We need a delivery drone for takeaways, pharmacies and small shops. Most customers buy a single machine, so we build each one to order, about 60 a year. It carries one order of up to 3.5 kg in a standard paper bag, 250 x 200 mm at the base and about 220 mm high with the top rolled. It flies up to 4 km out at about 16 m/s and comes home without charging. It never lands at the customer's: it hovers at 15 m and lowers the bag in under ten seconds. If someone grabs the bag, the drone must be able to get free at once.

One person has to send it out again within a minute, without tools, with a fresh battery and the next order. It lives on a 2.5 m square pad, rotors included. I want it under 25 kg with the order aboard, because the paperwork grows above that. It flies over houses, so one dead motor mustn't bring it down, and if all power goes it still has to come down slowly. It flies in rain and must be visible at dusk from every side. A 3 g touchdown with some sideways drift shouldn't break it. The customer should be able to change a propeller or a leg with hand tools.

It's a mid-priced professional machine: cost matters, but safety comes first. We have a general workshop and assembly benches, plus the usual outside suppliers for machining, casting, welding, sheet work, plastics, printing, rubber, finishing and electronics. We don't lay up composites, and I don't want parts that someone has to lay up for us. Catalogue items are fine.

# The design

**What the flight asks for**

I budget 23 kg flying, but in aluminium the estimate is 26.4 kg, or 259 N. That is the mass I size for.

- Lift: eight rotors of 66 N give 528 N, 2.0 times the weight.
- Energy: 8 km at 16 m/s takes 500 s. At about 3.5 kW that is 486 Wh, and two minutes of hover add 117 Wh. Two 22.2 V, 17 Ah packs in series hold 755 Wh, so a fifth is left.
- Touchdown: 26.4 kg at 3 g over four feet is about 194 N a foot.

**Rotors, loading and letting go**

| Choice | Option | Result |
|---|---|---|
| Rotors | Four large ones | One failure brings it down |
| | Eight in a flat ring | 2.5 m allows 704 mm propellers with 40 mm gaps. Hover power is a little lower by estimate, but it needs eight arms and the discs close off the nose |
| | **Four coaxial pairs, 813 mm** | 2.27 x 1.79 m over the discs, with 647 mm free between the front ones |
| Loading | From below | The sensor housing ends 130 mm above the pad and the cassette is 165 mm high, so every leg would grow |
| | From above | The winch has to hang over the bag, and would have to move aside |
| | **Through the nose** | Battery and order slide in together, below the winch |
| Release | Hook, wound back up | The line can still be held or snagged |
| | **Thread, cut at the drone** | Frees the drone at once, but uses up thread |

The cassette bay slopes 33 degrees up to the nose, which puts the mouth about 600 mm above the pad. A loaded cassette weighs 9.2 kg, so 9.2 x 9.81 x sin 33° = 49 N draws it onto its seat. The body slopes 20 degrees and lies level when the aircraft pitches 20 degrees into cruise. The price is that the order stands tilted by 33 degrees on the pad and in hover. That stays open: it has to be tried with full cups and boxes, and the buyer asked which orders may stand so.

**A frame around a sliding cassette**

Two 2 mm side frames stand 306 mm apart and carry grooved acetal rails. Four studs guide the cassette. The left front stud is 16 mm across instead of 12, so the cassette goes in one way round only. Two sprung latches drop behind the rear studs, and thumbs free them.

The rear arms are clamped between two 3 mm hub plates and the front arms between two 3 mm yokes that pass under the cassette.

- Each arm is a 40 x 1.2 mm tube. Full thrust of a rear pod, 132 N at 586 mm from the root clamp's face, is 77 N m, or 56 MPa.
- The yokes' narrowest section, beside the side frames, sees about 95 MPa.
- The front leg is a 20 x 1.5 mm tube. The drifting touchdown bends it with about 105 N at 475 mm, or 135 MPa at the socket's mouth.

**Lowering and cutting**

The floor is two doors in the cassette. They push open two sprung belly doors, which solenoid bolts lock in flight. Each cargo door's crank stands 8 degrees past centre when shut, so the order's weight locks it. The thread runs over a polished eye, and a servo sweeps a blade across a slit anvil to cut it.

| Drive | Needs | Has |
|---|---|---|
| Rotor | 1.4 N m in hover at the budgeted 23 kg, or 28 N each; at 26.4 kg the front ones carry about 39 N, so 1.9 N m | Rear ones 1.6 N m rated, front ones 2.9; 3.2 peak |
| Spool | 35 N x 20 mm = 0.7 N m | 0.9 N m rated |
| Spool brake | 0.7 N m to hold | 1.3 N m, which stops the order from 4 m/s in 0.9 m |
| Door crank | 17 N on the free edge, 129 mm out: 64 N in the link x 25 mm = 1.6 N m | 2 N m rated |
| Cutter | 20 to 25 N with a keen edge (estimate) | 0.9 N m peak / 17 mm = 53 N |

The motors drive their propellers directly, and each bell runs in two 12 x 24 x 6 bearings. The front motors are 42 mm high instead of 30: their stators are 26 mm long instead of 14, which by estimate raises the rated torque from 1.6 to 2.9 N m. The spool's shaft is pinned straight onto the winch motor's, so there are no gears there either.

**When power goes**

A cool gas generator throws out a 9 m² parachute from a canister on the tail boom. Its trigger has a cell of its own. At 1.8 bar on a 109 mm bore the recoil is 1.7 kN, which bends the boom with 205 N m at its rear hub bolt. The boom's wall is 3 mm, so through the drilled section that is about 160 MPa, against some 240 MPa yield; a 2 mm wall would see 210.

**Materials and processes at 60 a year**

| Pieces | Material | Process and what it asks |
|---|---|---|
| Side frames, hub plates, yokes, bulkhead, arch, deck | 7075-T6 | Laser cut, so all flat; bar cleats join most of them |
| Arm clamps, root seats and caps | 7075-T6 | Sawn bar with a milled saddle |
| Arms, legs, boom | 6061-T6 tube | Sawn and drilled |
| Leg sockets | 6061-T6 | Milled from the block in several set-ups, since the leg's bore is splayed; painted |
| Motor plates, propeller caps | 6061-T6 | Laser cut |
| Body shells | ASA, 1.5 mm | Vacuum formed with 3 degrees of draft, then routed |
| Belly and cargo doors, shell brackets, winch housing, launcher base and piston | PA12 | Printed from powder, with no tool to pay for |
| Rails | Acetal | Routed; three slotted holes in each side frame let them grow with heat |
| Cassette sides and lid | Phenolic laminate | Routed |
| Pod lenses | Polycarbonate | Moulded: one shape serves 480 times a year |
| Feet | EPDM | Pressed in a mould |
| Studs, latch pivots, spool shaft | 6061, 303 stainless | Turned |
| Blade, anvil, eye | 420 stainless | Hardened, then ground or polished |

I buy motors, controllers, propellers, servos, brake, solenoids, packs, connectors, avionics, parachute and gas generator.

**Signal plugs that do no harm in the wrong socket**

Each arm carries a power pair and a CAN cable for each of its two rotors inside the tube. Signal plugs with the same number of poles have the same pin-out. The battery mates through a floating connector, and rubber bumpers, and at last the ends of the rear studs' grooves, stop the cassette before the plug can bottom. A stop loop through that connector, a button under the nose and the parachute trigger's contact holds the main switch on.

**Building and mending**

Side frames and bulkhead come first, then inner yoke and lower hub plate. Arms arrive complete with pod and leg, and each is bolted before the next one comes. The outer yoke and the upper hub plate close the frame. Electronics, winch, parachute, shells and propellers follow.

A propeller comes off with four M3 screws and a leg with one bolt. An arm is a workshop job, since a plate and its wiring must come off first.

**Against the brief**

| Target | Verdict |
|---|---|
| 3.5 kg order | Met by the sums: lift, winch and doors carry it, and the front motors hover at 1.9 N m of their rated 2.9. Motors like the rear ones, rated 1.6 N m, would run about 19% over |
| Bag 250 x 200 x 220 mm | Length and width met: the bay is 355 mm long, with 247 mm between the hinge guards. Height to be tested, since only a few millimetres are left under the roof's edge |
| 4 km out and back at 16 m/s | To be tested; 80% of the battery by estimate |
| Lowered 15 m in ten seconds | Speed met: 4 s on a full spool, 5 s at the emptied spool's speed. To be tested: the tilted bag has to swing upright past the cassette's end wall as it leaves |
| Free at once | **Missed**: a dull blade may need 50 N and gets 53 N, which leaves little. The cutter needs a stronger servo, sized with dull blades, and more room in the winch housing, since spool and brake stand close behind this one |
| Ready in a minute, no tools | No tools: met. Time to be tested, since the thread's spool is changed with each cassette too |
| 2.5 m pad | Met: 2.27 m |
| Under 25 kg | **Missed**: 26.4 kg by estimate, of which the longer front motors, the aluminium sockets and the boom's thicker wall take about 1 kg. Orders up to 2.1 kg stay under it, less what the changes still open add. For the buyer: lighter orders, or the paperwork? |
| One dead motor | To be tested. With a front one dead, its partner can give 58 N and the other front pod 99 N of 132. Over houses it may find no room to land, so the motors left have to last the 250 s home. The partner then runs at 58 / 39 x 1.9 = 2.8 N m, just within its rated 2.9 before the changes still open add weight, but the rear ones at up to about 1.9 N m, above their rated 1.6, so their heating decides. It has to be worked out for those 250 s; where it is too much, the rear pods need the longer motors and the front ones larger ones still |
| Slow descent without power | **Missed**: about 7.7 m/s at a drag coefficient of 0.8, as after a fall from 3.0 m. The canopy has to grow, and twice the area gives 5.4 m/s; it fills its canister now, so canister and gas generator grow with it. The heavier canopy's recoil has to be worked out, since the boom yields at about 2.5 kN, and the boom's margin needs a firing test. Whether the canopy opens in time from the 15 m hover isn't shown: the height it needs has to be worked out and proved by drops |
| Rain | **Missed**: the boards are lacquered and a shield guards the avionics, but the mouth stays open above the cassette, so the bag can get wet, and tear on the thread. A flap has to close the mouth. How it makes way for cassette, hands and thread, and stays shut at 16 m/s, has to be worked out |
| Visible at dusk | To be tested; a light band runs round each pod, with a gap at the arm |
| 3 g drifting touchdown | **Missed** on two feet, to be tested on four. With all four feet down the legs hold, at 135 MPa, and the sockets peak near 43 MPa by estimate. Their aluminium yields at some 240 MPa; printed PA12 breaks at 42 to 48. If two feet take it all, their legs would see about 270 MPa and bend, so the legs need a thicker wall, sized for that landing |
| Propeller and leg changed with hand tools | Met |
| No laid-up composites | Met: laminate comes as flat sheet, and carbon only in the bought propellers |
| Mid-priced | Not costed: bought items, outside work and assembly have to be added up before release |

**Not yet fit to fly over houses**

The model that follows doesn't have four changes yet: the stronger cutter servo with its room, the larger canopy with canister and gas generator, the mouth flap, and the legs' thicker wall. They hold up its release, and so do the open sums and tests above; the weight and the order's tilt wait for the buyer's answers.

design.py (build123d, millimetres) builds the pieces and their assembly, and ends with product, the parts list, where each made piece names the folder of its shop programs. Its other words: bodies: what moves as one, the first standing still; joins: how the copies of a body hold; joints: a tree, each at 0 in the pose drawn; stops: copies that meet at the end of a range; loops: pins that close a linkage; couples: gears, screws, belts and cables; followers: pushed along until they touch; springs: their two ends; cables: drawn only; order: each copy with the way it comes from, and how far; show: about six seconds of the product at work; yearly: how many are made in a year; spec: the ratings, loads, sizes and flows of such a product; drives: what moves each axis; tools: tool points with their payload; balances: it walks, flies, swims or balances. Part 1 of 4:

FILE: design.py
"""Delivery drone: eight rotors in four coaxial pairs, a swappable cassette, belly doors and a thread winch.

The nose (+x) is the high end and +y the left side. Three frames are used: the world, BAY (u along the
cassette's slide, y, w square to it) and HULL (a along the seam of the shells, y, h square to it).
"""

import math
from bisect import bisect
from collections import defaultdict
from functools import cache
from itertools import accumulate

from build123d import *


# ---------------------------------------------------------------- sizes

SIDES = (1, -1)
SIDE_NAME = {1: "left", -1: "right"}
CLEAR = {2: 2.4, 3: 3.4, 4: 4.5, 5: 5.5}  # clearance holes, ISO 273
COARSE_M3 = 3.6  # its coarse series, for thick plate
PILOT = 2.3  # for 2.9 thread-forming screws
PLATE, THIN = 3, 2

# Arms, pods and legs
BAY_SLOPE, HULL_SLOPE = 33, 20
FRONT_U, FRONT_W, FRONT_A = 666, 199, 604  # the front arms' axis, in BAY and along HULL
FRONT_REACH, FRONT_ROOT, FRONT_COLLAR, FRONT_LEG = 730, 157, 207, 243  # from the middle plane
HUB_X, HUB_Z, SWEEP = -170, 270, 30  # where the rear arms' axes meet
REAR_REACH, REAR_ROOT, REAR_CLAMP, REAR_COLLAR, REAR_LEG = 716, 86, 110, 157, 223  # from there
ARM_D, ARM_WALL, LEG_D, LEG_WALL = 40, 1.2, 20, 1.5
ARM_TIP, POD_CLAMPS, ROOT_CLAMPS = 33, (43, 58), 26  # from the rotor axis; apart at the root
CLAMP_L, CLAMP_W, CLAMP_H, CLAMP_GAP, CLAMP_BOLTS, DOWEL = 12, 64, 24, 1, 52, 4  # their bolts take 3 N m, which the tube bears
ROOT_L, ROOT_SCREWS, GUIDE_L = 14, (38, 34), 16  # the root clamps, and their screws in the side frame; the cable guide
COLLAR_D, COLLAR_WALL, COLLAR_L = 46, 3.5, 14  # stretched onto the arm
SPLAY, LEG_TOP, LEG_BOLT, SOCKET_END, SOCKET_D = 20, 27, 56, 72, 29
SOCKET_FLARE = ((8, 34, 45), (50, SOCKET_D, SOCKET_D))  # down the leg, along the arm, across it
FOOT_D, FOOT_SEAT = 32, 8  # the leg ends FOOT_SEAT beyond the ball's centre
POD_D, LENS_WALL, LENS_DRAFT, LENS_BOLT_R, LENS_BOLTS = 150, 2, 1, 66, (65, 180, 295)
NOTCH_D, SHUT_OFF = ARM_D + 1, 5  # the lens's notch, and the lean of its flanks, where the mould shuts on itself
MOTOR_D, MOTOR_H, MOTOR_BOLT_D, PROP_SEAT = 88, 30, 36, 41
FRONT_MOTOR = 12  # by so much the front motors are longer, since they carry more
PROP_HUB, PROP_PILOT, PROP_BOLT_D, CAP_D = 14, 10, 23, 36
BLADE = ((14, 26, 11, 0), (45, 34, 9, 12), (90, 57, 7, 22), (150, 68, 6, 17), (230, 60, 4.6, 11), (310, 46, 3.2, 8),
         (368, 31, 2.2, 7), (396, 18, 1.5, 6.5), (406, 7, 0.9, 6.5))  # radius, chord, thickness, twist of a 32 x 11 blade
BLADE_BEARING = {"rear right": (-28, -91), "rear left": (-101, -126), "front right": (26, -106), "front left": (-112, -112)}
ESC_X, ESC_SIZE, ESC_SCREWS, ESC_SOCKETS, PHASE_Y = -39, (28, 56, 16), 44, (4, 12), 23  # sockets: proud, height
BOARD_T, RING_R, RING_GAP, RING_TAB, LIGHT_PLUG_Y = 1.6, (58, 72), 35, (30, 36), 12  # the light board

# Shells: the half breadth at the seam, and the crown's and keel's heights over it, at stations along it
TAIL, NOSE, SKIN, DRAFT, SEAM_GAP = -228, 985, 1.5, 3, 0.4
BREADTH = ((-170, 111), (-60, 174), (100, 203), (320, 211), (560, 209), (720, 195), (850, 162), (940, 102))
CROWN = ((-170, 66), (-60, 140), (100, 209), (300, 246), (500, 225), (700, 160), (860, 90), (940, 46))
KEEL = ((-170, 80), (-60, 136), (100, 168), (260, 156), (420, 122), (600, 73), (780, 40), (920, 19))
FULLNESS = {1: 2.8, -1: 4.2}  # of the upper and the lower sections; 2 is an ellipse
MOUTH, MOUTH_R = ((555, 196), (700, 25), (770, 12)), 300
HATCH, HATCH_R, HATCH_GAP = ((206, 180), (320, 190), (588, 190)), 10, 1.5  # half the belly's opening, in u and y
STATIONS, SEAM_SCREW, SEAM_PLAY, STRAP = {"Rear": 66, "Middle": 260, "Front": 448, "Nose": 655}, 13, 0.15, (22, 46, 2.5)
BELLY_HINGE_U, BELLY_AXIS, BELLY_SWING, BELLY_RIB = (350, 530), (160, 162), 75, 135
BELLY_BOX, BOX_WALL, BOX_HOLE = (255, 578, 100), 1.2, (8, 122, 136)  # the door's box rib: from, to, inner side; its powder holes: diameter, y, w
BELLY_STOP_W, LEDGE_T = 153, 4  # where the door's lug lands on the bolt holder's ledge
BOLT_AT, BOLT_D, BOLT_STROKE, BOLT_LUG, BOLT_SCREWS = (10, 145), 12, 5, (581, 586), (20, 151)  # the belly doors' bolts
CORD_A, SWITCH_Y, PUCK_A = 826, 85, 495  # two cords hang from the nose, between its two switches; the antenna on the crown
STOP_THREAD, TOGGLE_THREAD = 16, 6
LEAF_SCREWS, LEAF_UP, LEAF_IN, LEAF_DOWN, LEAF_T = 20, 15, 14, 5, 4

# Frame
FRAME_Y, FRAME_LOW, FRAME_TOP = 153, 168, 343  # the side frames' inner faces, lower and upper edges
FRAME_OUT, WIRE_HOLE = FRAME_Y + THIN, 32
FRAME_OUTLINE = ((-9, 290), (100, 207), (280, FRAME_LOW), (735, FRAME_LOW), (735, 208), (707, 230), (707, 300), (660, FRAME_TOP),
                 (490, FRAME_TOP), (466, 394), (430, 394), (406, FRAME_TOP), (26, FRAME_TOP))
FRAME_TRUSSES = ((232, 496, 192, 232, 6), (532, 624, 192, 232, 2), (162, 316, 282, 326, 3), (346, 432, 282, 326, 2), (462, 616, 282, 326, 3))
CLEAT, CLEAT_L, CLEAT_WIDE, CLEAT_NARROW = 12, 60, 44, 20
HUB_CLEAT_X, BULKHEAD_U, BULKHEAD_CLEAT_W, ARCH_U, ARCH_CLEAT_W, YOKE_CLEAT_W, DECK_CLEAT_U = -130, 100, 306, 437, 370, 312, 188
HUB_OUTLINE = ((-98, FRAME_Y), (-166, FRAME_Y), (-210, 134), (-268, 100), (-300, 42))
HUB_SLOT, HUB_WINDOW, HUB_POCKET = (-123, 30, 108), (-185, 54, 70), (-140, 100, 56, 50)
BULKHEAD_OUTLINE = ((128, 205), (128, 242), (FRAME_Y, 242), (FRAME_Y, FRAME_TOP))
ARCH_T, ARCH_OUTSIDE, ARCH_INSIDE = 5, ((174, 338), (174, 398), (138, 458), (92, 476)), ((FRAME_OUT, 338), (FRAME_OUT, 398), (141, 412))
YOKE_OUTSIDE, YOKE_TOP = ((110, 134), (160, 140), (182, 148), (197, 164), (197, 234)), (172, 342)
DECK_U, DECK_L, DECK_W = 162, 120, 2 * (FRAME_OUT + CLEAT)
TRAY, DAMPERS, DAMPER_H = (104, 112), (88, 96), 12
SHIELD_AT, SHIELD_T, SHIELD_RIM, SHIELD_SCREWS = 70, 1.5, 10, (54, 145)  # the rain shield, from the middle of the deck's top
SHIELD_OUTLINE, SHIELD_LEADS = ((150, -3.5), (150, 49), (112, 49), (96, 78)), (59, 65)  # behind it run the antennas' leads and the modem's
BACKUP_AT, BACKUP_SIZE, BACKUP_SCREWS = (0, -82), (70, 35, 18), 86
HARNESS_W, HARNESS_CLIPS, HARNESS_PITCH, MODEM_AT = 217, (200, 514), 4, (10, -128)
RAIL_U, RAIL_T, RAIL_EDGES, GROOVE_DEPTH, GROOVE_PLAY = (112, 722), 10, (234, 242, 274, 294), 7, 0.6  # edges: lobes, lower, upper, upper at the latch
RAIL_SCREWS, RAIL_SCREW_W, RAIL_COUNTERBORE = (135, 265, 400, 545, 672), 241.5, (8.2, 3)
RAIL_GATE, RAIL_FLARE, RAIL_MOUTH, RAIL_LEAD = (586, 644), (682, 707), (243, 288), 30  # the lead-in across the bay, in degrees
LATCH_AT, LATCH_T, LATCH_SWING, LATCH_PLAY, LATCH_SPRING = (660, 304), 3, 10, 0.8, (24, 6, 0.8, 20)  # spring: lever, diameter, wire, fitted length
BUMPERS, BUMPER_TRAVEL, SOCKET_SCREWS = (129, 262), 4.5, 80  # then the rear studs meet their grooves' ends, 1 before the plug would bottom
PDB_X, PDB_SIZE, PDB_LIFT, PDB_HOLES = -195, (110, 140), 12, ((48, 62), (-48, 30))
XT60_PITCH, PDB_LUG, SIGNAL_PITCH = 7.2, (45, 14), 2.5
LEVELS = {1: "upper", -1: "lower"}
ROTOR_ROW = [(end, level) for end in ("rear", "front") for level in LEVELS.values()]
PDB_POWER = {f"{end} {SIDE_NAME[s]} {level}": (12 * k - 12, s * 58) for s in SIDES for k, (end, level) in enumerate(ROTOR_ROW)} | {"winch": (24, 34)}
PDB_PLUGS = {f"{end} {SIDE_NAME[s]} {level}": (-22 - 8 * k, s * 60) for s in SIDES for k, (end, level) in enumerate(ROTOR_ROW)} | {
    "controller left": (48, 48), "rotors left": (39, 51), "controller right": (48, -48), "rotors right": (39, -51), "computer": (48, 31), "winch": (39, 30),
    "backup": (48, -31), "safety": (39, -32), "master": (31, 17), "cassette": (31, 0), "monitor": (-48, 16), "loop": (-48, -2)}
# Plugs with the same number of poles have the same pin-out, so that no lead fits where it would do harm
PDB_POLES = dict.fromkeys(PDB_PLUGS, 4) | {"master": 2, "rotors left": 5, "rotors right": 5, "computer": 6, "backup": 6, "safety": 7, "cassette": 7, "loop": 7}
SIGNAL_PLUGS = {4: "Signal plug"} | {poles: f"Signal plug {poles}P" for poles in (2, 5, 6, 7)}

# Parachute, antenna and sensors
CHUTE_X, CHUTE_D, CHUTE_WALL, CHUTE_Z = -410, 112, 1.5, (243, 282, 385, 402)  # base, canister, lid, top
BOOM, BOOM_WALL, BOOM_X, BOOM_BOLTS, CHUTE_BOLTS, BOOM_NOTCH = 25, 3, (-462, -220), (-288, -228), (-445, -375), (44, 234)
BOOM_SLEEVE = (8, 1)  # keeps the bolts from crushing the boom
BOOM_POST, POST_THREAD, POST_HOLE = (76, 12), 15, 25  # ties the boom to both hub plates
WHIP_Z, WHIP_X, WHIP_D, WHIP_L, SMA, SMA_THREAD = 178, -462, 13, 190, 6.5, 6.35
JACK_Z, JACK_THREAD = 198, 6  # takes the launcher's safety pin
SENSOR_X, SENSOR_D, SENSOR_Z, SENSOR_SCREWS = -60, 44, (130, 158, 250), (32, 228)
SHEET, SHEET_R = 2, 2  # bent brackets
SHEET_OUT = SHEET_R + SHEET
RADIO_AT = (-258, 25)  # on the lower hub plate, and the parachute monitor opposite
SHELF_W, SHELF_SIZE, GNSS_AT = 444, (72, 180), (42, 62)

# Winch, in BAY about the spool's axis
WINCH_U, WINCH_W, WINCH_SCREWS, WINCH_WALL, WINCH_LOW = 490, 445, (42, (424, 464)), (38, 46), -29  # all of it lies above the bag's way in
SPOOL_D, SPOOL_W, SPOOL_FLANGE, SPOOL_CORE, PACK_D = 50, 30, 3, 30, 40
SHAFT_D, SHAFT_END, SHAFT_FLAT, WINCH_BOLT_D = 8, 7, 3.5, 30  # the motor's
ARBOR_D, ARBOR_COLLAR, ARBOR_STUD, SPOOL_PIN = 12, (16, 8), (6, -29, -10.5), (3, 18, 12.5)  # stud: thread, from, to; pin: diameter, length, place
BRAKE_D, BRAKE_L, BRAKE_BOLT_D = 56, 14, 48
EYE_AT, EYE_D, EYE_L, EYE_WAIST, EYE_GROOVE, EYE_FLANK, EYE_RIM = (77, -21), 20, 14, 10, 3, 30, 1.5  # groove and rim are radii
ANVIL_D, ANVIL_BORE, ANVIL_T, ANVIL_SLIT, ANVIL_AHEAD = 18, 10, 4.9, 3, 17  # ahead of the eye, along the thread
CUTTER_R, CUTTER_ROLL, CUTTER_SWING, CUTTER_PLATE, BLADE_T, BLADE_GAP, HORN_SCREWS = 20, 25, 40, (2, 8), 1, 0.1, 8
CLIP_DROP, LINE_D, LINE_L = 16, 0.8, 15000
DRIVER_AT, DRIVER_SIZE, DRIVER_SCREWS = (112, 436), (40, 40, 12), 28

# Cassette, from its front lower edge
CASE_L, CASSETTE_L, CASSETTE_Y, CASSETTE_H, CASE_WALL, CASE_BEVEL, CASE_R = 100, 485, 142, 165, 1.5, 35, 3
INSIDE_Y, END_X, LID_L = CASSETTE_Y - THIN, 470, 114
LATTICE_BAYS, LATTICE_END, LATTICE_RAIL, LATTICE_BAR = ((106, 261), (271, 426)), (436, 468), 18, 9
STUDS, STUD_D, KEY_D, STUD_L = ((16, 85), (477, 105)), 12, 16, 7.5  # the front ones pass under the latches; the left one is a larger key
SIDE_SCREWS, LID_SCREWS = ((48, 24), (12, 146), (88, 146), (478, 28), (478, 146)), ((22, 78), 134.5)
LINER_X, LINER_Z, LINER_T, LINER_R = (113, END_X), (17, 162), 1, 12
PACK_SIZE, PAD_SIZE, WEB, END_WEB, END_RIBS = (78, 190, 58), (56, 180, 19), 1.6, 2.4, (40, 85, 124)
PACK_AT = (CASE_L - CASE_WALL - PACK_SIZE[0] / 2, CASE_WALL + PAD_SIZE[2])
PACK_OUTLET, LINER_PAD = (2, 12), (150, 110)  # outlet: proud, over the pack's base
BMS_X, BMS_Z, BMS_SIZE, BMS_HOLES, BMS_NOTCH = 49, 140, (88, 258), (74, 246), (54, 102)  # notch: wide, from y
PLUG, PLUG_X, PLUG_POLES, PLUG_EARS, POLE_D = (52, 10, 16), 14, 34, 66, 6  # wide, high, proud; its row of pins and screws
PACK_LEADS, DATA_LEAD_X, SERVO_LEAD_X, LEAD_Y, LEAD_D = (29, 43), 57.5, 70, 124, 8
PACK_PLUG_Y, PACK_PLUG_H, SOCKET_Y, CRIMP_DEPTH = 72, 14, 98, 5  # the pins; all sockets open outward at SOCKET_Y, on top of the board
GUARD_X, GUARD_SIZE = (150, 266, 382), (8, 15.5, 45)  # ramps over the door hinges
DOOR_X, DOOR_AXIS, DOOR_SWING, DOOR_SKIN, DOOR_SHAFT = (101.6, 468.4), (130, 7), 98, 1.6, (8, 1, 380)
DOOR_REACH, DOOR_SET = DOOR_AXIS[0] - 1, 3  # shut and empty, the leaf rises toward its free edge by so many degrees
DOOR_PIN, CRANK, CRANK_W, LINK, LINK_LEAN, LINK_T, LUG_T, PAST_CENTRE = (32, 14), 25, 9, 65, 20, 2.5, 4.4, 8
SEAT_U, FLOOR_W = 110, 172  # where the cassette comes to rest
HELD = Pos(523, 12, 630) * Rot(0, 0, 24) * Rot(0, -48, 0) * Rot(8, 0, 0)
SPARE = Pos(612, 498, 0) * Rot(0, 0, -13)

BAY = Rot(0, -BAY_SLOPE, 0)
HULL = BAY * Pos(FRONT_U, 0, FRONT_W) * Rot(0, BAY_SLOPE - HULL_SLOPE, 0) * Pos(-FRONT_A, 0, 0)
SEAT = BAY * Pos(SEAT_U, 0, FLOOR_W)
WINCH = BAY * Pos(WINCH_U, 0, WINCH_W)
PDB = Pos(PDB_X, 0, HUB_Z + CLAMP_H + PLATE + PDB_LIFT)
GROOVES = [FLOOR_W + z for _, z in STUDS]
FRONT_CLAMP = FRAME_OUT + (ROOT_L + ROOT_CLAMPS) / 2  # the inner pair lies on the side frame
PLUG_W = FLOOR_W + BMS_Z + BOARD_T + PLUG[1] / 2
YOKE_U = FRONT_U - CLAMP_H - PLATE
UP, DOWN = (0, 0, 1), (0, 0, -1)
FOOTED = (Align.CENTER, Align.CENTER, Align.MIN)
HUNG = (Align.CENTER, Align.CENTER, Align.MAX)
CUT = Mode.SUBTRACT


# ---------------------------------------------------------------- helpers

def sin(degrees):
    return math.sin(math.radians(degrees))


def cos(degrees):
    return math.cos(math.radians(degrees))


def point(frame, x=0, y=0, z=0):
    return (frame * Pos(x, y, z)).position


def heading(frame, x=0, y=0, z=0):
    return point(frame, x, y, z) - frame.position


def spot(frame, x, y, z, way=UP, along=None):
    """A place in a frame, with its z toward way."""
    return frame * Plane((x, y, z), x_dir=along, z_dir=way).location


def grid(dx, dy):
    return [(i * dx / 2, j * dy / 2) for i in SIDES for j in SIDES]


def ring(d, count=4, start=45):
    return [(d / 2 * cos(start + 360 * k / count), d / 2 * sin(start + 360 * k / count)) for k in range(count)]


def both_sides(half):
    """An outline that is symmetric about its second axis."""
    return [*half, *((-y, w) for y, w in reversed(half))]


def rounded(corners, r):
    """A polygon with all corners rounded."""
    turn = sum(p[0] * q[1] - p[1] * q[0] for p, q in zip(corners, [*corners[1:], corners[0]]))
    with BuildSketch() as shape:
        Polygon(*(corners if turn > 0 else corners[::-1]), align=None)
        if r:
            fillet(shape.vertices(), r)
    return shape.sketch


def braced(x0, x1, y0, y1, bars, width, r):
    """The openings that bars leave in a rectangular window."""
    with BuildSketch() as window:
        with Locations(((x0 + x1) / 2, (y0 + y1) / 2)):
            Rectangle(x1 - x0, y1 - y0)
        for a, b in bars:
            run = Vector(b) - Vector(a)
            with Locations(Vector(a) + run / 2):
                Rectangle(run.length + 2 * width, width, math.degrees(math.atan2(run.Y, run.X)), mode=CUT)
        fillet(window.vertices(), r)
    return window.sketch


def block(x0, x1, y0, y1, z0, z1):
    return Solid.make_box(x1 - x0, y1 - y0, z1 - z0, Plane((x0, y0, z0)))


def rod(d, start, way, length):
    return Solid.make_cylinder(d / 2, length, Plane(start, z_dir=way))


def bore(d, start, way, length, lead=0.6):
    """A seat with a lead-in chamfer at its mouth."""
    return Plane(start, z_dir=way) * turned([(0, 0), (d / 2 + lead, 0), (d / 2, lead), (d / 2, length), (0, length)])


def turned(profile):
    """A solid of revolution about z, from corners (radius, z)."""
    with BuildPart() as part:
        with BuildSketch(Plane.XZ):
            add(rounded(profile, 0))
        revolve(axis=Axis.Z)
    return part.part


def tube(d, wall, start, end):
    with BuildPart() as part:
        with BuildSketch(Plane.XY.offset(start)):
            Circle(d / 2)
            Circle(d / 2 - wall, mode=CUT)
        extrude(amount=end - start)
    return part.part


# ---------------------------------------------------------------- shells

def station(angle):
    """Stations lie closer toward the round ends."""
    return (NOSE + TAIL) / 2 - (NOSE - TAIL) / 2 * math.cos(angle)


@cache
def fair_line(offsets):
    """A fair curve through (station, size), which closes round at tail and nose."""
    knots = [0, *(math.acos((NOSE + TAIL - 2 * a) / (NOSE - TAIL)) for a, _ in offsets), math.pi]
    curve = Edge.make_spline([Vector(400 * t, v) for t, v in zip(knots, (0, *(v for _, v in offsets), 0))], parameters=knots)
    return [Vector(station(p.X / 400), p.Y) for p in (curve @ (k / 800) for k in range(801))]


def size_at(offsets, a):
    line = fair_line(offsets)
    k = bisect(line, a, key=lambda p: p.X)
    p, q = line[k - 1], line[k]
    return p.Y + (q.Y - p.Y) * (a - p.X) / (q.X - p.X)


def skin_line(a, side):
    """400 steps across the upper (1) or lower (-1) skin at station a, from the left seam to the right one."""
    half, high, power = size_at(BREADTH, a), size_at(CROWN if side > 0 else KEEL, a), 2 / FULLNESS[side]
    rises = [high * sin(0.45 * k) ** power if 0 < k < 400 else 0 for k in range(401)]
    return [Vector(a, (half - h * math.tan(math.radians(DRAFT))) * math.copysign(abs(cos(0.45 * k)) ** power, 200 - k) * (k != 200), side * h)
            for k, h in enumerate(rises)]


def section(a, side, wall, flat):
    """The outline at station a; with wall, that of the room inside, which reaches 1 past the seam."""
    line, ahead = skin_line(a, side), skin_line(a + 0.2, side)
    run = [0, *accumulate((q - p).length for p, q in zip(line, line[1:]))]
    points = []
    for step in range(21):
        k = min(bisect(run, s := run[-1] * step / 20), 400)
        across = line[k] - line[k - 1]
        inward = (ahead[k] - line[k]).cross(across).normalized() * side
        p = line[k - 1] + across * ((s - run[k - 1]) / across.length) + inward * wall
        points.append(Vector(a + flat * wall if flat else p.X, p.Y, p.Z if 0 < step < 20 else -side * bool(wall)))
    ways = [Vector(0, -sin(DRAFT), way * side * cos(DRAFT)) * (run[-1] / 20) for way in SIDES]
    return Wire([Edge.make_spline(points, ways, parameters=list(range(21)), scale=False), Edge.make_line(points[-1], points[0])])


@cache
def hull(side, wall=0.0):
    """The body above or below the seam, or the room inside its skin."""
    return Solid.make_loft([section(station(0.08 + (math.pi - 0.16) * k / 36), side, wall, (k == 0) - (k == 36)) for k in range(37)])


def seam_screw(a, h, out=0.0):
    """Where a shell screw passes the left skin, in HULL; z points out."""
    slope, lean = (size_at(BREADTH, a + 5) - size_at(BREADTH, a - 5)) / 10, math.copysign(math.tan(math.radians(DRAFT)), h)
    return Plane((a, size_at(BREADTH, a) - lean * h, h), x_dir=(1, slope, 0), z_dir=(-slope, 1, lean)).location * Pos(0, 0, out)


def on_skin(a, y, side, out=0.0):
    """A place on the upper (1) or lower (-1) skin, in HULL; z points out."""
    def height(a, y):
        line = skin_line(a, side)
        k = bisect(line, -y, key=lambda p: -p.Y)
        p, q = line[k - 1], line[k]
        return p.Z + (q.Z - p.Z) * (y - p.Y) / (q.Y - p.Y)

    normal = Vector(height(a - 5, y) - height(a + 5, y), height(a, y - 5) - height(a, y + 5), 10) * side
    return Plane((a, y, height(a, y)), x_dir=Vector(0, 1, 0).cross(normal), z_dir=normal).location * Pos(0, 0, out)


def flip(side):
    return Rot(0 if side > 0 else 180, 0, 0)


def arm_root(end, side):
    """Where an arm's axis starts, with x outward."""
    if end == "rear":
        return Pos(HUB_X, 0, HUB_Z) * Rot(0, 0, side * (90 + SWEEP))
    return Pos(point(BAY, FRONT_U, 0, FRONT_W)) * Rot(0, 0, side * 90)


def shell_holes(side):
    """The drilled holes of a shell, in HULL, as (place with z outward, diameter, depth)."""
    holes = [(flip(s) * seam_screw(a, s * side * SEAM_SCREW, 2), 4, 6) for a in STATIONS.values() for s in SIDES]
    holes += [(HULL.inverse() * spot(arm_root(end, s), r + 16, 0, 0, (1, 0, 0)), COLLAR_D, 36)
              for end, r in (("rear", REAR_COLLAR), ("front", FRONT_COLLAR)) for s in SIDES]
    if side < 0:
        holes += [(spot(HULL.inverse(), point(HULL, TAIL).X - 8, 0, BOOM_NOTCH[1], (-1, 0, 0)), BOOM_NOTCH[0], 50),
                  (spot(HULL.inverse(), SENSOR_X, 0, SENSOR_Z[1], DOWN), SENSOR_D + 4, 40),
                  (spot(Location(), CORD_A, 0, -size_at(KEEL, CORD_A) - 3, DOWN), 5, 7),
                  (on_skin(CORD_A, -SWITCH_Y, side, 2), STOP_THREAD + 0.2, 6), (on_skin(CORD_A, SWITCH_Y, side, 2), TOGGLE_THREAD + 0.2, 6)]
    else:
        holes += [(on_skin(PUCK_A, 0, side, 2), SMA, 6)]
    return holes


def hatch_outline():
    return rounded([*HATCH, *((u, -y) for u, y in reversed(HATCH))], HATCH_R)


def mouth_outline():
    with BuildSketch() as mouth:
        with BuildLine():
            RadiusArc(MOUTH[0], MOUTH[1], -MOUTH_R)
            Polyline(MOUTH[1], MOUTH[2], (MOUTH[2][0], -10), (NOSE + 10, -10), (NOSE + 10, 260), (MOUTH[0][0], 260), MOUTH[0])
        make_face()
        fillet(mouth.vertices().filter_by(lambda v: MOUTH[2][1] + 1 < v.Y < MOUTH[0][1] + 1), 20)
    return mouth.sketch


def drills(holes):
    return [place * Solid.make_cylinder(d / 2, depth, Plane((0, 0, -depth))) for place, d, depth in holes]


@cache
def make_upper_shell():
    with BuildPart() as part:
        add(hull(1))
        add(hull(1, SKIN), mode=CUT)
        extrude(Plane.XZ * mouth_outline(), amount=250, both=True, mode=CUT)
        add([*drills(shell_holes(1)), block(TAIL, NOSE, -250, 250, -5, SEAM_GAP / 2)], mode=CUT)
    return part.part


@cache
def make_lower_shell():
    with BuildPart() as part:
        add(hull(-1))
        add(hull(-1, SKIN), mode=CUT)
        extrude(HULL.inverse() * BAY * Pos(0, 0, 100) * hatch_outline(), amount=85, mode=CUT)
        add([*drills(shell_holes(-1)), block(TAIL, NOSE, -250, 250, -SEAM_GAP / 2, 5)], mode=CUT)
    return part.part


@cache
def make_left_belly_door():
    """In BAY. The skin of the belly, with a rib along its free edge, a rib and a pad for each hinge, a box rib against twist, and a lug that is its stop and takes its bolt."""
    (y, w), (start, end, inner) = BELLY_AXIS, BELLY_BOX
    rib = rounded([(4, 100), (y - 20, 100), (y - 20, w - LEAF_DOWN - 9), (50, BELLY_RIB), (4, BELLY_RIB)], 0)
    with BuildSketch() as box:
        add(rib)
        split(bisect_by=Plane.YZ.offset(inner))
        offset(amount=-BOX_WALL, mode=CUT)
    with BuildPart() as room:
        add(BAY.inverse() * HULL * hull(-1, SKIN))
        for u in BELLY_HINGE_U:
            extrude(Plane.YZ.offset(u) * rib, amount=2, both=True, mode=CUT)
            add(block(u - LEAF_SCREWS / 2, u + LEAF_SCREWS / 2, y - 22, y - 18, 100, w - LEAF_DOWN - 8), mode=CUT)
            add([block(u + du - 4, u + du + 4, y - 22, y - 6, 100, w - LEAF_DOWN) for du in (-LEAF_SCREWS / 2, LEAF_SCREWS / 2)], mode=CUT)
        add(block(HATCH[0][0] + 4, HATCH[-1][0] - 6, 4, 6.5, 100, BELLY_RIB + 3), mode=CUT)
        extrude(Plane.YZ.offset(start) * box.sketch, amount=end - start, mode=CUT)
        add(block(*BOLT_LUG, 3, 2 * BOLT_AT[0] - 3, 100, BELLY_STOP_W), mode=CUT)
    with BuildPart() as part:
        with BuildSketch(Plane.XY.offset(100)):
            add(hatch_outline())
            offset(amount=-HATCH_GAP)
            split(bisect_by=Plane((0, HATCH_GAP / 2, 0), z_dir=(0, 1, 0)))
        extrude(amount=85)
        add(BAY.inverse() * HULL * hull(-1), mode=Mode.INTERSECT)
        add([room.part, *(rod(BOX_HOLE[0], (u - 3, *BOX_HOLE[1:]), (1, 0, 0), 6) for u in BELLY_HINGE_U)], mode=CUT)
        with Locations([(u + s * LEAF_SCREWS / 2, y - LEAF_IN, w - LEAF_DOWN) for u in BELLY_HINGE_U for s in SIDES]):
            Cylinder(PILOT / 2, 10, align=HUNG, mode=CUT)
        with BuildSketch(Plane.YZ.offset(BOLT_LUG[0])):
            with Locations(BOLT_AT):
                SlotOverall(8, 5.4)
        extrude(amount=BOLT_LUG[1] - BOLT_LUG[0], mode=CUT)
    return part.part


@cache
def make_right_belly_door():
    with BuildPart() as part:
        add(mirror(make_left_belly_door(), Plane.XZ, mode=Mode.PRIVATE))
    return part.part


BOLT_FACE = BOLT_LUG[1] + 3.5  # of the solenoids


def make_bolt_holder():
    """In BAY. Screwed to the inner yoke, it carries the solenoids that bolt both belly doors, and the ledge on which the doors shut.."""
    (y, w), (screw_y, screw_w) = BOLT_AT, BOLT_SCREWS
    half, top = y + BOLT_D / 2 + 1, BELLY_STOP_W + LEDGE_T
    with BuildPart() as part:
        with BuildSketch(Plane.YZ.offset(BOLT_FACE)):
            with Locations((0, w)):
                SlotCenterToCenter(2 * y, BOLT_D + 4)
        extrude(amount=20)
        add([block(BOLT_LUG[0], BOLT_FACE, -half, half, BELLY_STOP_W, top), block(BOLT_FACE, BOLT_FACE + LEDGE_T, -half, half, w, top)])
        with BuildSketch(Plane.YZ.offset(YOKE_U)):
            with Locations((0, screw_w)):
                RectangleRounded(2 * screw_y + 12, 26, 5)
        extrude(amount=-8)
        extrude(Plane.XZ * rounded([(BOLT_FACE, w - 8), (YOKE_U, screw_w - 13), (YOKE_U, screw_w + 13), (BOLT_FACE, w + 8)], 0), amount=2.5, both=True)
        add([bore(BOLT_D + 0.2, (BOLT_FACE, s * y, w), (1, 0, 0), 20) for s in SIDES], mode=CUT)
        add([rod(PILOT, (YOKE_U, s * screw_y, screw_w), (-1, 0, 0), 8) for s in SIDES], mode=CUT)
    return part.part


def shell_bracket(a):
    """Bonded to a side frame, where its spigot locates it."""
    reach, home = size_at(BREADTH, a) - FRAME_OUT, Pos(-a, -FRAME_OUT, 0)
    with BuildPart() as part:
        add([block(-9, 9, 0, 2.5, -17, 17), block(-1.5, 1.5, 0, reach, -17, 17), block(-5, 5, reach - 12, reach, -19, 19)])
        add([block(-5, 5, 0, reach, -1, 1), rod(5.7, (0, 0, 0), (0, -1, 0), THIN - 0.3)])
        for s in SIDES:
            with Locations(home * seam_screw(a, s * SEAM_SCREW, -SKIN - SEAM_PLAY)):
                Box(30, 60, 10, align=FOOTED, mode=CUT)
                Cylinder(2, 8, align=HUNG, mode=CUT)
    return part.part


def make_rear_shell_bracket():
    return shell_bracket(STATIONS["Rear"])


def make_middle_shell_bracket():
    return shell_bracket(STATIONS["Middle"])


def make_front_shell_bracket():
    return shell_bracket(STATIONS["Front"])


def make_nose_shell_bracket():
    return shell_bracket(STATIONS["Nose"])


def strap_place():
    a = STATIONS["Rear"]
    return Plane((a, size_at(BREADTH, a), 0), z_dir=UP, x_dir=heading(seam_screw(a, SEAM_SCREW), 1)).location


def make_seam_strap():
    """Bridges the seam and follows its ridge."""
    wide, long, thick = STRAP
    fall = long / 2 * math.tan(math.radians(DRAFT))
    ridge = [(-fall, -long / 2), (0, 0), (-fall, long / 2)]
    with BuildPart() as part:
        with BuildSketch(Plane.YZ):
            add(rounded([*((y + SEAM_PLAY, z) for y, z in ridge), *((y + SEAM_PLAY + thick, z) for y, z in reversed(ridge))], 0))
        extrude(amount=wide / 2, both=True)
        fillet(part.edges().filter_by(Axis.Y).filter_by(lambda e: abs(e.center().Z) > 1), 4)
        with Locations([strap_place().inverse() * seam_screw(STATIONS["Rear"], s * SEAM_SCREW) for s in SIDES]):
            Cylinder(CLEAR[3] / 2, 10, mode=CUT)
    return part.part


# ---------------------------------------------------------------- frame

def cleats(side):
    """Each cleat's place (x along it, its wide pair of holes along z), and which pair the side frame takes."""
    inside, outside = side * (FRAME_Y - CLEAT / 2), side * (FRAME_OUT + CLEAT / 2)
    world, rise = Location(), CLAMP_H - CLEAT / 2
    return {"lower hub": (spot(world, HUB_CLEAT_X, inside, HUB_Z - rise, (0, side, 0), (1, 0, 0)), CLEAT_WIDE),
            "upper hub": (spot(world, HUB_CLEAT_X, inside, HUB_Z + rise, (0, side, 0), (1, 0, 0)), CLEAT_WIDE),
            "bulkhead": (spot(BAY, BULKHEAD_U - CLEAT / 2, inside, BULKHEAD_CLEAT_W, (1, 0, 0), UP), CLEAT_NARROW),
            "arch": (spot(BAY, ARCH_U + ARCH_T + CLEAT / 2, outside, ARCH_CLEAT_W, (1, 0, 0), UP), CLEAT_NARROW),
            "yoke": (spot(BAY, YOKE_U - CLEAT / 2, outside, YOKE_CLEAT_W, (1, 0, 0), UP), CLEAT_NARROW),
            "deck": (spot(BAY, DECK_CLEAT_U, outside, FRAME_TOP - CLEAT / 2, UP, (1, 0, 0)), CLEAT_NARROW)}


def in_side_frame(p):
    q = point(BAY.inverse(), *p)
    return q.X, q.Z


def make_cleat():
    with BuildPart() as part:
        Box(CLEAT_L, CLEAT, CLEAT)
        add([rod(4, (s * CLEAT_WIDE / 2, 0, -CLEAT), UP, 2 * CLEAT) for s in SIDES], mode=CUT)
        add([rod(4, (s * CLEAT_NARROW / 2, -CLEAT, 0), (0, 1, 0), 2 * CLEAT) for s in SIDES], mode=CUT)
    return part.part


def make_side_frame():
    with BuildPart() as part:
        with BuildSketch():
            add(rounded(FRAME_OUTLINE, 5))
            for u0, u1, w0, w1, count in FRAME_TRUSSES:
                nodes = [(u0 + (u1 - u0) * k / count, (w0, w1)[k % 2]) for k in range(count + 1)]
                add(braced(u0, u1, w0, w1, zip(nodes, nodes[1:]), 9, 3), mode=CUT)
            with Locations((FRONT_U, FRONT_W)):
                Circle(WIRE_HOLE / 2, mode=CUT)  # the front arm's wires
            with Locations([in_side_frame(point(place, s * pitch / 2)) for place, pitch in cleats(1).values() for s in SIDES]):
                Circle(CLEAR[4] / 2, mode=CUT)
            with Locations(LATCH_AT, *((u, RAIL_SCREW_W) for u in RAIL_SCREWS[3:]), *((FRONT_U + u, FRONT_W + w) for u, w in grid(*ROOT_SCREWS))):
                Circle(CLEAR[4] / 2, mode=CUT)
            with Locations([(u, RAIL_SCREW_W) for u in RAIL_SCREWS[:3]]):
                SlotOverall(CLEAR[4] + 2, CLEAR[4], mode=CUT)  # the acetal rail grows with heat
            with Locations([in_side_frame(point(HULL, a)) for a in STATIONS.values()]):
                Circle(3, mode=CUT)
            with Locations([(u + s * LEAF_SCREWS / 2, BELLY_AXIS[1] + LEAF_UP) for u in BELLY_HINGE_U for s in SIDES]):
                Circle(CLEAR[3] / 2, mode=CUT)
        extrude(amount=THIN)
    return part.part


def make_hub_plate():
    with BuildPart() as part:
        with BuildSketch():
            add(rounded([*HUB_OUTLINE, *((x, -y) for x, y in reversed(HUB_OUTLINE))], 5))
            for x, long, wide in (HUB_SLOT, HUB_WINDOW):
                with Locations((x, 0)):
                    RectangleRounded(long, wide, 10, mode=CUT)
            with Locations([(HUB_POCKET[0], s * HUB_POCKET[1]) for s in SIDES]):
                RectangleRounded(*HUB_POCKET[2:], 14, mode=CUT)
            with Locations([tuple(point(arm_root("rear", s), REAR_CLAMP + x, y))[:2] for s in SIDES for x, y in grid(ROOT_CLAMPS, CLAMP_BOLTS)]):
                Circle(CLEAR[5] / 2, mode=CUT)
            with Locations([tuple(point(arm_root("rear", s), REAR_CLAMP + k * ROOT_CLAMPS / 2))[:2] for s in SIDES for k in SIDES]):
                Circle(DOWEL / 2 + 0.1, mode=CUT)
            with Locations([(x, 0) for x in BOOM_BOLTS]):
                Circle(CLEAR[5] / 2, mode=CUT)
            with Locations([(HUB_CLEAT_X + x, y) for x, y in grid(CLEAT_NARROW, 2 * FRAME_Y - CLEAT)]):
                Circle(CLEAR[4] / 2, mode=CUT)
            with Locations([(PDB_X + x, s * y) for x, y in PDB_HOLES for s in SIDES]):
                Circle(CLEAR[3] / 2, mode=CUT)
        extrude(amount=PLATE)
    return part.part


def cleat_holes(y, w):
    return [(dy, w + dw) for dy, dw in grid(2 * y, CLEAT_WIDE)]


def make_bulkhead():
    with BuildPart() as part:
        with BuildSketch():
            add(rounded(both_sides(BULKHEAD_OUTLINE), 4))
            with Locations((0, PLUG_W)):
                RectangleRounded(PLUG[0] + 13, PLUG[1] + 11, 3, mode=CUT)
            with Locations((0, 272)):
                RectangleRounded(130, 44, 14, mode=CUT)
            with Locations([(s * 90, 310) for s in SIDES], *((s * 85, 232) for s in SIDES)):
                SlotOverall(58, 26, mode=CUT)
            with Locations(cleat_holes(FRAME_Y - CLEAT / 2, BULKHEAD_CLEAT_W)):
                Circle(CLEAR[4] / 2, mode=CUT)
            with Locations([(s * SOCKET_SCREWS / 2, PLUG_W) for s in SIDES], [(s * SENSOR_SCREWS[0], SENSOR_SCREWS[1]) for s in SIDES]):
                Circle(CLEAR[3] / 2, mode=CUT)
        extrude(amount=THIN)
    return part.part


def make_arch():
    with BuildPart() as part:
        with BuildSketch():
            add(rounded([*both_sides(ARCH_OUTSIDE), *reversed(both_sides(ARCH_INSIDE))], 5))
            with Locations(cleat_holes(FRAME_OUT + CLEAT / 2, ARCH_CLEAT_W), [(s * WINCH_SCREWS[0], w) for s in SIDES for w in WINCH_SCREWS[1]]):
                Circle(CLEAR[4] / 2, mode=CUT)
            with Locations([(DRIVER_AT[0], DRIVER_AT[1] + s * DRIVER_SCREWS / 2) for s in SIDES]):
                Circle(COARSE_M3 / 2, mode=CUT)
            with Locations((0, sum(WINCH_SCREWS[1]) / 2)):
                RectangleRounded(60, 40, 10, mode=CUT)
            with Locations([(s * 78, sum(WINCH_SCREWS[1]) / 2) for s in SIDES]):
                RectangleRounded(44, 36, 10, mode=CUT)
        extrude(amount=ARCH_T)
    return part.part


def yoke(top):
    """Carries the front arms' bending moment under the cassette; their twist goes from the inner root clamps into the side frames."""
    half = [*YOKE_OUTSIDE, *top, (FRAME_OUT, top[-1][1] if top else YOKE_OUTSIDE[-1][1])]
    with BuildPart() as part:
        with BuildSketch() as outline:
            add(rounded([*half, (FRAME_OUT, FRAME_LOW), (-FRAME_OUT, FRAME_LOW), *((-y, w) for y, w in reversed(half))], 0))
            fillet(outline.vertices().filter_by(lambda v: abs(v.Y - FRAME_LOW) > 0.1), 5)
            with Locations([(s * (FRAME_OUT - 3.5), FRAME_LOW + 3.4) for s in SIDES]):
                Circle(5, mode=CUT)  # relief for the side frame's edge
            with Locations([(s * FRONT_CLAMP + y, FRONT_W + w) for s in SIDES for y, w in grid(ROOT_CLAMPS, CLAMP_BOLTS)]):
                Circle(CLEAR[5] / 2, mode=CUT)
            if top:
                with Locations(cleat_holes(FRAME_OUT + CLEAT / 2, YOKE_CLEAT_W)):
                    Circle(CLEAR[4] / 2, mode=CUT)
                with Locations([(s * FRONT_CLAMP + k * ROOT_CLAMPS / 2, FRONT_W) for s in SIDES for k in SIDES]):
                    Circle(DOWEL / 2 + 0.1, mode=CUT)
                with Locations([(s * BOLT_SCREWS[0], BOLT_SCREWS[1]) for s in SIDES]):
                    Circle(CLEAR[3] / 2, mode=CUT)
        extrude(amount=PLATE)
    return part.part


def make_inner_yoke():
    return yoke([(YOKE_TOP[0], 256), YOKE_TOP])


def make_outer_yoke():
    return yoke([])


def make_deck():
    with BuildPart() as part:
        with BuildSketch():
            RectangleRounded(DECK_L, DECK_W, 5)
            RectangleRounded(64, 72, 12, mode=CUT)
            with Locations([(DECK_CLEAT_U - DECK_U + u, y) for u, y in grid(CLEAT_WIDE, DECK_W - CLEAT)]):
                Circle(CLEAR[4] / 2, mode=CUT)
            with Locations(grid(*DAMPERS), [(BACKUP_AT[0] + s * BACKUP_SCREWS / 2, BACKUP_AT[1]) for s in SIDES]):
                Circle(CLEAR[3] / 2, mode=CUT)
            with Locations([(SHIELD_SCREWS[0], s * SHIELD_SCREWS[1]) for s in SIDES]):
                Circle(COARSE_M3 / 2, mode=CUT)
        extrude(amount=THIN)
    return part.part


def make_rain_shield():
    """On the deck. It stops the rain that flies in over the cassette; its rim leads the water down, and its lip drips it into the cargo bay."""
    half, (x, y) = SHIELD_OUTLINE[0][0], SHIELD_SCREWS
    outline = rounded(both_sides(SHIELD_OUTLINE), 3)
    with BuildPart() as part:
        extrude(Plane.YZ.offset(SHIELD_AT) * outline, amount=SHIELD_T)
        with BuildSketch(Plane.YZ.offset(SHIELD_AT)):
            add(outline)
            offset(amount=-SHIELD_T, mode=CUT)
            split(bisect_by=Plane.ZX)
        extrude(amount=SHIELD_RIM)
        add([block(x - 5, SHIELD_AT, -half, half, 0, SHIELD_T), block(DECK_L / 2 + 0.3, DECK_L / 2 + 0.3 + SHIELD_T, -half, half, -THIN, 0)])
        for s in SIDES:
            add([rod(8, (x, s * y, 0), UP, 10), block(x, SHIELD_AT, s * y - 1, s * y + 1, 0, 10)])
            add(rod(PILOT, (x, s * y, 0), UP, 10), mode=CUT)
    return part.part


def make_battery_cover():
    """Shuts the backup battery in on the deck."""
    long, wide, high = BACKUP_SIZE
    with BuildPart() as part:
        with BuildSketch():
            RectangleRounded(long + 3.6, wide + 3.6, 4)
        extrude(amount=high + 1.7)
        with BuildSketch():
            SlotCenterToCenter(BACKUP_SCREWS, 9)
        extrude(amount=3)
        with BuildSketch():
            RectangleRounded(long + 0.6, wide + 0.6, 2.5)
        extrude(amount=high + 0.2, mode=CUT)
        add(block(-long, 0, 7, 14, 0, 13), mode=CUT)  # its leads
        with Locations([(s * BACKUP_SCREWS / 2, 0) for s in SIDES]):
            Cylinder(CLEAR[3] / 2, 3, align=FOOTED, mode=CUT)
    return part.part


def make_avionics_tray():
    with BuildPart() as part:
        with BuildSketch():
            RectangleRounded(*TRAY, 6)
            with Locations(grid(*DAMPERS)):
                Circle(CLEAR[3] / 2, mode=CUT)
        extrude(amount=THIN)
    return part.part


RAIL_TOP, GROOVE_END = RAIL_EDGES[3], SEAT_U + STUDS[1][0] - STUD_D / 2 - BUMPER_TRAVEL
SPRING_SEAT = (LATCH_AT[0] + LATCH_SPRING[0], RAIL_TOP - 2, RAIL_T - GROOVE_DEPTH + LATCH_T / 2 + 0.2)


def rail_groove(front_d):
    """What is cut away: a long groove for the front stud, a short one for the rear stud, their common mouth, and room for the latch."""
    (low, high), (flare, mouth), gate, tail = GROOVES, RAIL_FLARE, RAIL_GATE, LATCH_AT[0] + 18
    floor, roof = low - (front_d + GROOVE_PLAY) / 2, high + (STUD_D + GROOVE_PLAY) / 2
    under, over, start, end = 2 * low - floor, 2 * high - roof, RAIL_U[0] - 10, RAIL_U[1] + 10
    tip = (under + over) / 2  # of the land between the grooves
    with BuildSketch() as groove:
        add(rounded([(start, floor), (flare, floor), (mouth, RAIL_MOUTH[0]), (end, RAIL_MOUTH[0]), (end, RAIL_MOUTH[1]), (mouth, RAIL_MOUTH[1]), (flare, roof),
                     (gate[1] + 14, roof), (gate[1], roof + 6), (gate[1], RAIL_TOP), (tail, RAIL_TOP), (tail, RAIL_TOP + 26), (gate[0], RAIL_TOP + 26), (gate[0], roof),
                     (GROOVE_END, roof), (GROOVE_END, over), (flare, over), (flare + 14, tip + 0.8), (flare + 14, tip - 0.8), (flare, under), (start, under)], 0))
        fillet(groove.vertices().filter_by(lambda v: abs(v.X - GROOVE_END) < 0.01), 3.2)
    return groove.sketch


def rail_outline():
    """Two fingers reach past the mouth and lead the cassette's body in before its studs arrive."""
    (lobe, low, top, _), (start, end), mouth, (u, w) = RAIL_EDGES, RAIL_U, RAIL_FLARE[1], LATCH_AT
    lobes = [(screw + du, edge) for screw in RAIL_SCREWS for du, edge in ((-16, low), (-6, lobe), (6, lobe), (16, low))][:-2]
    fingers = [(end, lobe), (end, RAIL_MOUTH[0]), (mouth, RAIL_MOUTH[0]), (mouth, RAIL_MOUTH[1]), (end, RAIL_MOUTH[1]), (end, RAIL_TOP)]
    ear = [(u + 9, RAIL_TOP), (u + 9, w + 8), (u - 9, w + 8), (u - 9, RAIL_TOP)]
    with BuildSketch() as outline:
        add(rounded([(start, low), *lobes, *fingers, *ear, (GROOVE_END - 12, RAIL_TOP), (GROOVE_END - 32, top), (start, top)], 0))
        fillet(outline.vertices().filter_by(lambda v: v.X < end - 1), 3.5)
    return outline.sketch


def rail(front_d):
    """z = 0 lies on the side frame."""
    mouth, (head, sunk) = RAIL_FLARE[1], RAIL_COUNTERBORE
    lead_in = rounded([(mouth, RAIL_T), (mouth + 20 * cos(RAIL_LEAD), RAIL_T - 20 * sin(RAIL_LEAD)), (mouth + 20, RAIL_T)], 0)
    with BuildPart() as part:
        extrude(rail_outline(), amount=RAIL_T)
        extrude(Pos(0, 0, RAIL_T - GROOVE_DEPTH) * rail_groove(front_d), amount=RAIL_T, mode=CUT)
        extrude(Plane.XZ * lead_in, amount=RAIL_TOP + 1, both=True, mode=CUT)
        for u in RAIL_SCREWS:
            add([rod(CLEAR[4], (u, RAIL_SCREW_W, 0), UP, RAIL_T), rod(head, (u, RAIL_SCREW_W, RAIL_T), DOWN, sunk)], mode=CUT)
        add([rod(LATCH_PIVOT[1][0] + 0.2, LATCH_AT, UP, RAIL_T), rod(LATCH_SPRING[1] + 0.5, SPRING_SEAT, (0, 1, 0), 3)], mode=CUT)
    return part.part


def make_left_rail():
    return rail(KEY_D)


def make_right_rail():
    with BuildPart() as part:
        add(mirror(rail(STUD_D), Plane.YZ, mode=Mode.PRIVATE))
    return part.part


def make_latch():
    """About its pivot. The rear stud lifts the ramp, and the nose drops behind it; a thumb on the tail frees it."""
    stud = Vector(SEAT_U + STUDS[1][0], GROOVES[1]) - Vector(LATCH_AT)
    rest, lever, seat = RAIL_TOP - LATCH_AT[1], LATCH_SPRING[0], SPRING_SEAT[1] + LATCH_SPRING[3] - LATCH_AT[1]
    heel = [tuple(Vector(x, rest).rotate(Axis.Z, LATCH_SWING))[:2] for x in (8, 16)]  # lands on the rail at full lift
    ramp = [(-61, -29), (-19, stud.Y + STUD_D / 2 + 0.5)]  # lifted, it roofs the gate, so that the stud can't climb out
    corners = [*ramp, (-19, rest), (-11, rest), (-8, -7), (4, -7), *heel, (18, seat), (lever - 1.5, seat), (lever - 1.5, seat - 3), (lever + 1.5, seat - 3),
               (lever + 1.5, seat), (40, seat), (42, seat + 12), (20, seat + 10), (0, 8), (-72, -2), (-72, -29)]
    with BuildPart() as part:
        with BuildSketch():
            add(rounded(corners, 0.8))
            Circle(stud.length - STUD_D / 2 - LATCH_PLAY, mode=Mode.INTERSECT)
            Circle(3.1, mode=CUT)
        extrude(amount=LATCH_T)
    return part.part

def shoulder_screw(head, shoulder, thread):
    """Each is (diameter, length); z = 0 is the shoulder's seat."""
    top, r = shoulder[1] + head[1], thread[0] / 2
    with BuildPart() as part:
        add(turned([(0, top), (head[0] / 2, top), (head[0] / 2, shoulder[1]), (shoulder[0] / 2, shoulder[1]),
                    (shoulder[0] / 2, 0), (0.76 * r, 0), (0.76 * r, -0.35 * thread[0]), (r, -0.35 * thread[0]), (r, 0.5 - thread[1]), (r - 0.5, -thread[1]), (0, -thread[1])]))
        add(block(-head[0], head[0], -0.5, 0.5, top - 1, top), mode=CUT)
    return part.part


LATCH_PIVOT = ((9, 2.5), (6, RAIL_T - GROOVE_DEPTH + LATCH_T + 0.4), (4, 9))  # its shoulder passes through the rail and seats on the side frame
LINK_PIN = ((7, 1.8), (4, 3), (3, 4.5))  # DIN 923


def make_latch_pivot():
    return shoulder_screw(*LATCH_PIVOT)


def make_latch_spring():
    return tube(LATCH_SPRING[1], LATCH_SPRING[2], 0, LATCH_SPRING[3])


# ---------------------------------------------------------------- arms, pods and legs

def clamp_outline():
    """Across the tube, whose axis is the origin."""
    with BuildSketch() as outline:
        with Locations((0, -CLAMP_GAP)):
            Rectangle(CLAMP_W, CLAMP_H - CLAMP_GAP, align=(Align.CENTER, Align.MAX))
        Circle(ARM_D / 2, mode=CUT)
    return outline.sketch


def clamp_half(long, bolt, pinned, screws=()):
    """With x along the tube; screws are (y, z) of tapped holes along it."""
    with BuildPart() as part:
        extrude(Plane.YZ * clamp_outline(), amount=long / 2, both=True)
        with Locations([(0, s * CLAMP_BOLTS / 2) for s in SIDES]):
            Cylinder(bolt / 2, CLAMP_H, align=HUNG, mode=CUT)
        if pinned:
            Cylinder(DOWEL / 2, CLAMP_H, align=HUNG, mode=CUT)
        for y, z in screws:
            add(rod(4, (-long / 2, y, z), (1, 0, 0), long), mode=CUT)
    return part.part


ROOT_HOLES = [(s * ROOT_SCREWS[1] / 2, -ROOT_SCREWS[0] / 2) for s in SIDES]


def make_arm_clamp():
    """One of four halves in a pod."""
    return clamp_half(CLAMP_L, CLEAR[5], True)


def make_root_seat():
    """Pinned to its plate.."""
    return clamp_half(ROOT_L, CLEAR[5], True, ROOT_HOLES)


def make_root_cap():
    """Tapped M5: drawn onto the arm from the seat's side, it takes the second plate's screws from the other.."""
    return clamp_half(ROOT_L, 5, False, ROOT_HOLES)


def leg_station(end):
    return REAR_REACH - REAR_LEG if end == "rear" else FRONT_REACH - FRONT_LEG


def arm_holes(end):
    """As (distance from the rotor axis, direction); they clock the pod, the leg and the root."""
    outer = [(POD_CLAMPS[0], DOWN), *((leg_station(end), (0, s, 0)) for s in SIDES)]
    if end == "rear":
        return [*outer, (REAR_REACH - REAR_CLAMP + ROOT_CLAMPS / 2, DOWN)]
    return [*outer, *((FRONT_REACH - FRONT_CLAMP + ROOT_CLAMPS / 2, (0, s * cos(BAY_SLOPE), -sin(BAY_SLOPE))) for s in SIDES)]


def arm(end, length):
    with BuildPart() as part:
        with BuildSketch(Plane.YZ.offset(ARM_TIP)):
            Circle(ARM_D / 2)
            Circle(ARM_D / 2 - ARM_WALL, mode=CUT)
        extrude(amount=length - ARM_TIP)
        add([rod(DOWEL + 0.1, (x, 0, 0), way, ARM_D) for x, way in arm_holes(end)], mode=CUT)
    return part.part


def make_rear_arm():
    return arm("rear", REAR_REACH - REAR_ROOT)


def make_front_arm():
    return arm("front", FRONT_REACH - FRONT_ROOT)


def make_cable_guide():
    """Is bonded into the arm, with z along it, and keeps the leads off the leg's cross bolt.."""
    r = ARM_D / 2 - ARM_WALL - 0.2
    with BuildPart() as part:
        add(tube(2 * r, 1.5, -GUIDE_L / 2, GUIDE_L / 2))
        chamfer(part.edges().filter_by(GeomType.CIRCLE), 0.5)
        with BuildSketch(Plane.XZ):
            SlotOverall(GUIDE_L, 8, 90)
        extrude(amount=r - 1, both=True)
        Cylinder(CLEAR[4] / 2, ARM_D, rotation=(90, 0, 0), mode=CUT)
    return part.part


def make_arm_collar():
    return tube(COLLAR_D, COLLAR_WALL, -COLLAR_L / 2, COLLAR_L / 2)


LEG = Rot(0, 180 - SPLAY, 0)  # z runs down the leg
PINCH_Z, PINCH_W, PINCH_L, CROSS_GRIP = ARM_D / 2 + 8, 16, 48, 53


def leg_length(end):
    """From the arm's axis to the foot's centre."""
    return (arm_root(end, 1).position.Z - FOOT_D / 2) / cos(SPLAY)


def make_leg_socket():
    """A pinch collar round the arm (x), with the splayed socket flaring into it. A cross bolt keeps the leg from folding."""
    with BuildPart() as part:
        Cylinder(ARM_D / 2 + 4.5, PINCH_L, rotation=(0, 90, 0))
        chamfer(part.edges().filter_by(GeomType.CIRCLE), 1.5)
        with BuildSketch(Plane.XZ):
            with Locations((0, PINCH_Z - 4)):
                RectangleRounded(16, 20, 6)
        extrude(amount=PINCH_W / 2, both=True)
        Cylinder(6, CROSS_GRIP, rotation=(90, 0, 0))
        Cylinder(2.15, CROSS_GRIP, rotation=(90, 0, 0), mode=CUT)
        for z, long, wide in SOCKET_FLARE:
            with BuildSketch(Plane(LEG).offset(z)):
                Ellipse(long / 2, wide / 2)
        loft()
        with Locations(LEG * Pos(0, 0, SOCKET_END)):
            Cylinder(SOCKET_D / 2, SOCKET_END - SOCKET_FLARE[1][0], align=HUNG)
        with Locations(LEG * Pos(0, 0, LEG_BOLT)):
            Cylinder(5, SOCKET_D + 1, rotation=(90, 0, 0))
            Cylinder(CLEAR[3] / 2, 2 * SOCKET_D, rotation=(90, 0, 0), mode=CUT)
        add(LEG * bore(LEG_D + 0.3, (0, 0, SOCKET_END), DOWN, SOCKET_END - LEG_TOP, 1), mode=CUT)
        Cylinder(ARM_D / 2 + 0.02, 60, rotation=(0, 90, 0), mode=CUT)
        add([bore(ARM_D - 1, (s * PINCH_L / 2, 0, 0), (-s, 0, 0), 2, 1.1) for s in SIDES], mode=CUT)
        Box(60, 1.5, 50, align=FOOTED, mode=CUT)
        add(rod(CLEAR[4], (0, -PINCH_W, PINCH_Z), (0, 1, 0), 2 * PINCH_W), mode=CUT)
    return part.part


def leg(end):
    with BuildPart() as part:
        add(tube(LEG_D, LEG_WALL, LEG_TOP, leg_length(end) + FOOT_SEAT))
        add(rod(CLEAR[3], (0, -LEG_D, LEG_BOLT), (0, 1, 0), 2 * LEG_D), mode=CUT)
    return part.part


def make_rear_leg():
    return leg("rear")


def make_front_leg():
    return leg("front")


def make_foot():
    with BuildPart() as part:
        Sphere(FOOT_D / 2)
        split(bisect_by=Plane.XY.offset(-11))
        with Locations((0, 0, FOOT_SEAT)):
            Cylinder(LEG_D / 2, FOOT_D, align=HUNG, mode=CUT)
    return part.part


def make_motor_plate():
    """Closes the pod, and carries a motor outside and its controller inside; x points along the arm."""
    with BuildPart() as part:
        with BuildSketch() as outline:
            Circle(POD_D / 2)
            for first, last in ((46, 84), (93, 128), (232, 267), (276, 314)):
                add(vent(34, LENS_BOLT_R - 6, first, last), mode=CUT)
            with Locations((0, PHASE_Y)):
                SlotOverall(14, 6, 90, mode=CUT)  # the motor's leads
            Circle(10, mode=CUT)
            with Locations([(x, s * CLAMP_BOLTS / 2) for x in POD_CLAMPS for s in SIDES]):
                Circle(CLEAR[5] / 2, mode=CUT)
            with Locations(ring(MOTOR_BOLT_D)):
                Circle(CLEAR[4] / 2, mode=CUT)
            with Locations([(LENS_BOLT_R * cos(t), LENS_BOLT_R * sin(t)) for t in LENS_BOLTS], [(ESC_X, s * ESC_SCREWS / 2) for s in SIDES]):
                Circle(CLEAR[3] / 2, mode=CUT)
        extrude(amount=PLATE)
    return part.part


def vent(inner, outer, first, last, r=4):
    with BuildSketch() as shape:
        with BuildLine():
            outside, inside = CenterArc((0, 0), outer, first, last - first), CenterArc((0, 0), inner, first, last - first)
            Line(inside @ 0, outside @ 0)
            Line(inside @ 1, outside @ 1)
        make_face()
        fillet(shape.vertices(), r)
    return shape.sketch


def lens_cone(inset=0.0):
    return Solid.make_cone(POD_D / 2 - inset, POD_D / 2 - inset - CLAMP_H * math.tan(math.radians(LENS_DRAFT)), CLAMP_H)


def lens_notch():
    """The arm's way through the lens, along x."""
    r = NOTCH_D / 2
    with BuildPart() as part:
        with BuildSketch(Plane.YZ):
            with BuildLine():
                arch = CenterArc((0, 0), r, SHUT_OFF, 180 - 2 * SHUT_OFF)
                Polyline(arch @ 1, (-r / cos(SHUT_OFF), 0), (r / cos(SHUT_OFF), 0), arch @ 0)
            make_face()
        extrude(amount=POD_D)
    return part.part


def make_pod_lens():
    """Half of the light band, from the pod's middle plane; its three posts clamp the light board."""
    with BuildPart() as part:
        add(lens_cone())
        add(lens_cone(LENS_WALL), mode=CUT)
        for t in LENS_BOLTS:
            with Locations(Rot(0, 0, t) * Pos(LENS_BOLT_R, 0, BOARD_T / 2)):
                Cone(3.2, 3.6, CLAMP_H - BOARD_T / 2, align=FOOTED)
            with BuildSketch(Plane(Rot(0, 0, t) * Pos(LENS_BOLT_R + 5, 0, CLAMP_H))):
                Rectangle(6, 1.6)
            extrude(amount=-16, taper=0.6)
            with Locations(Rot(0, 0, t) * Pos(LENS_BOLT_R, 0, 0)):
                Cone(CLEAR[3] / 2 + 0.2, CLEAR[3] / 2 - 0.05, CLAMP_H, align=FOOTED, mode=CUT)
        add(lens_notch(), mode=CUT)
    return part.part
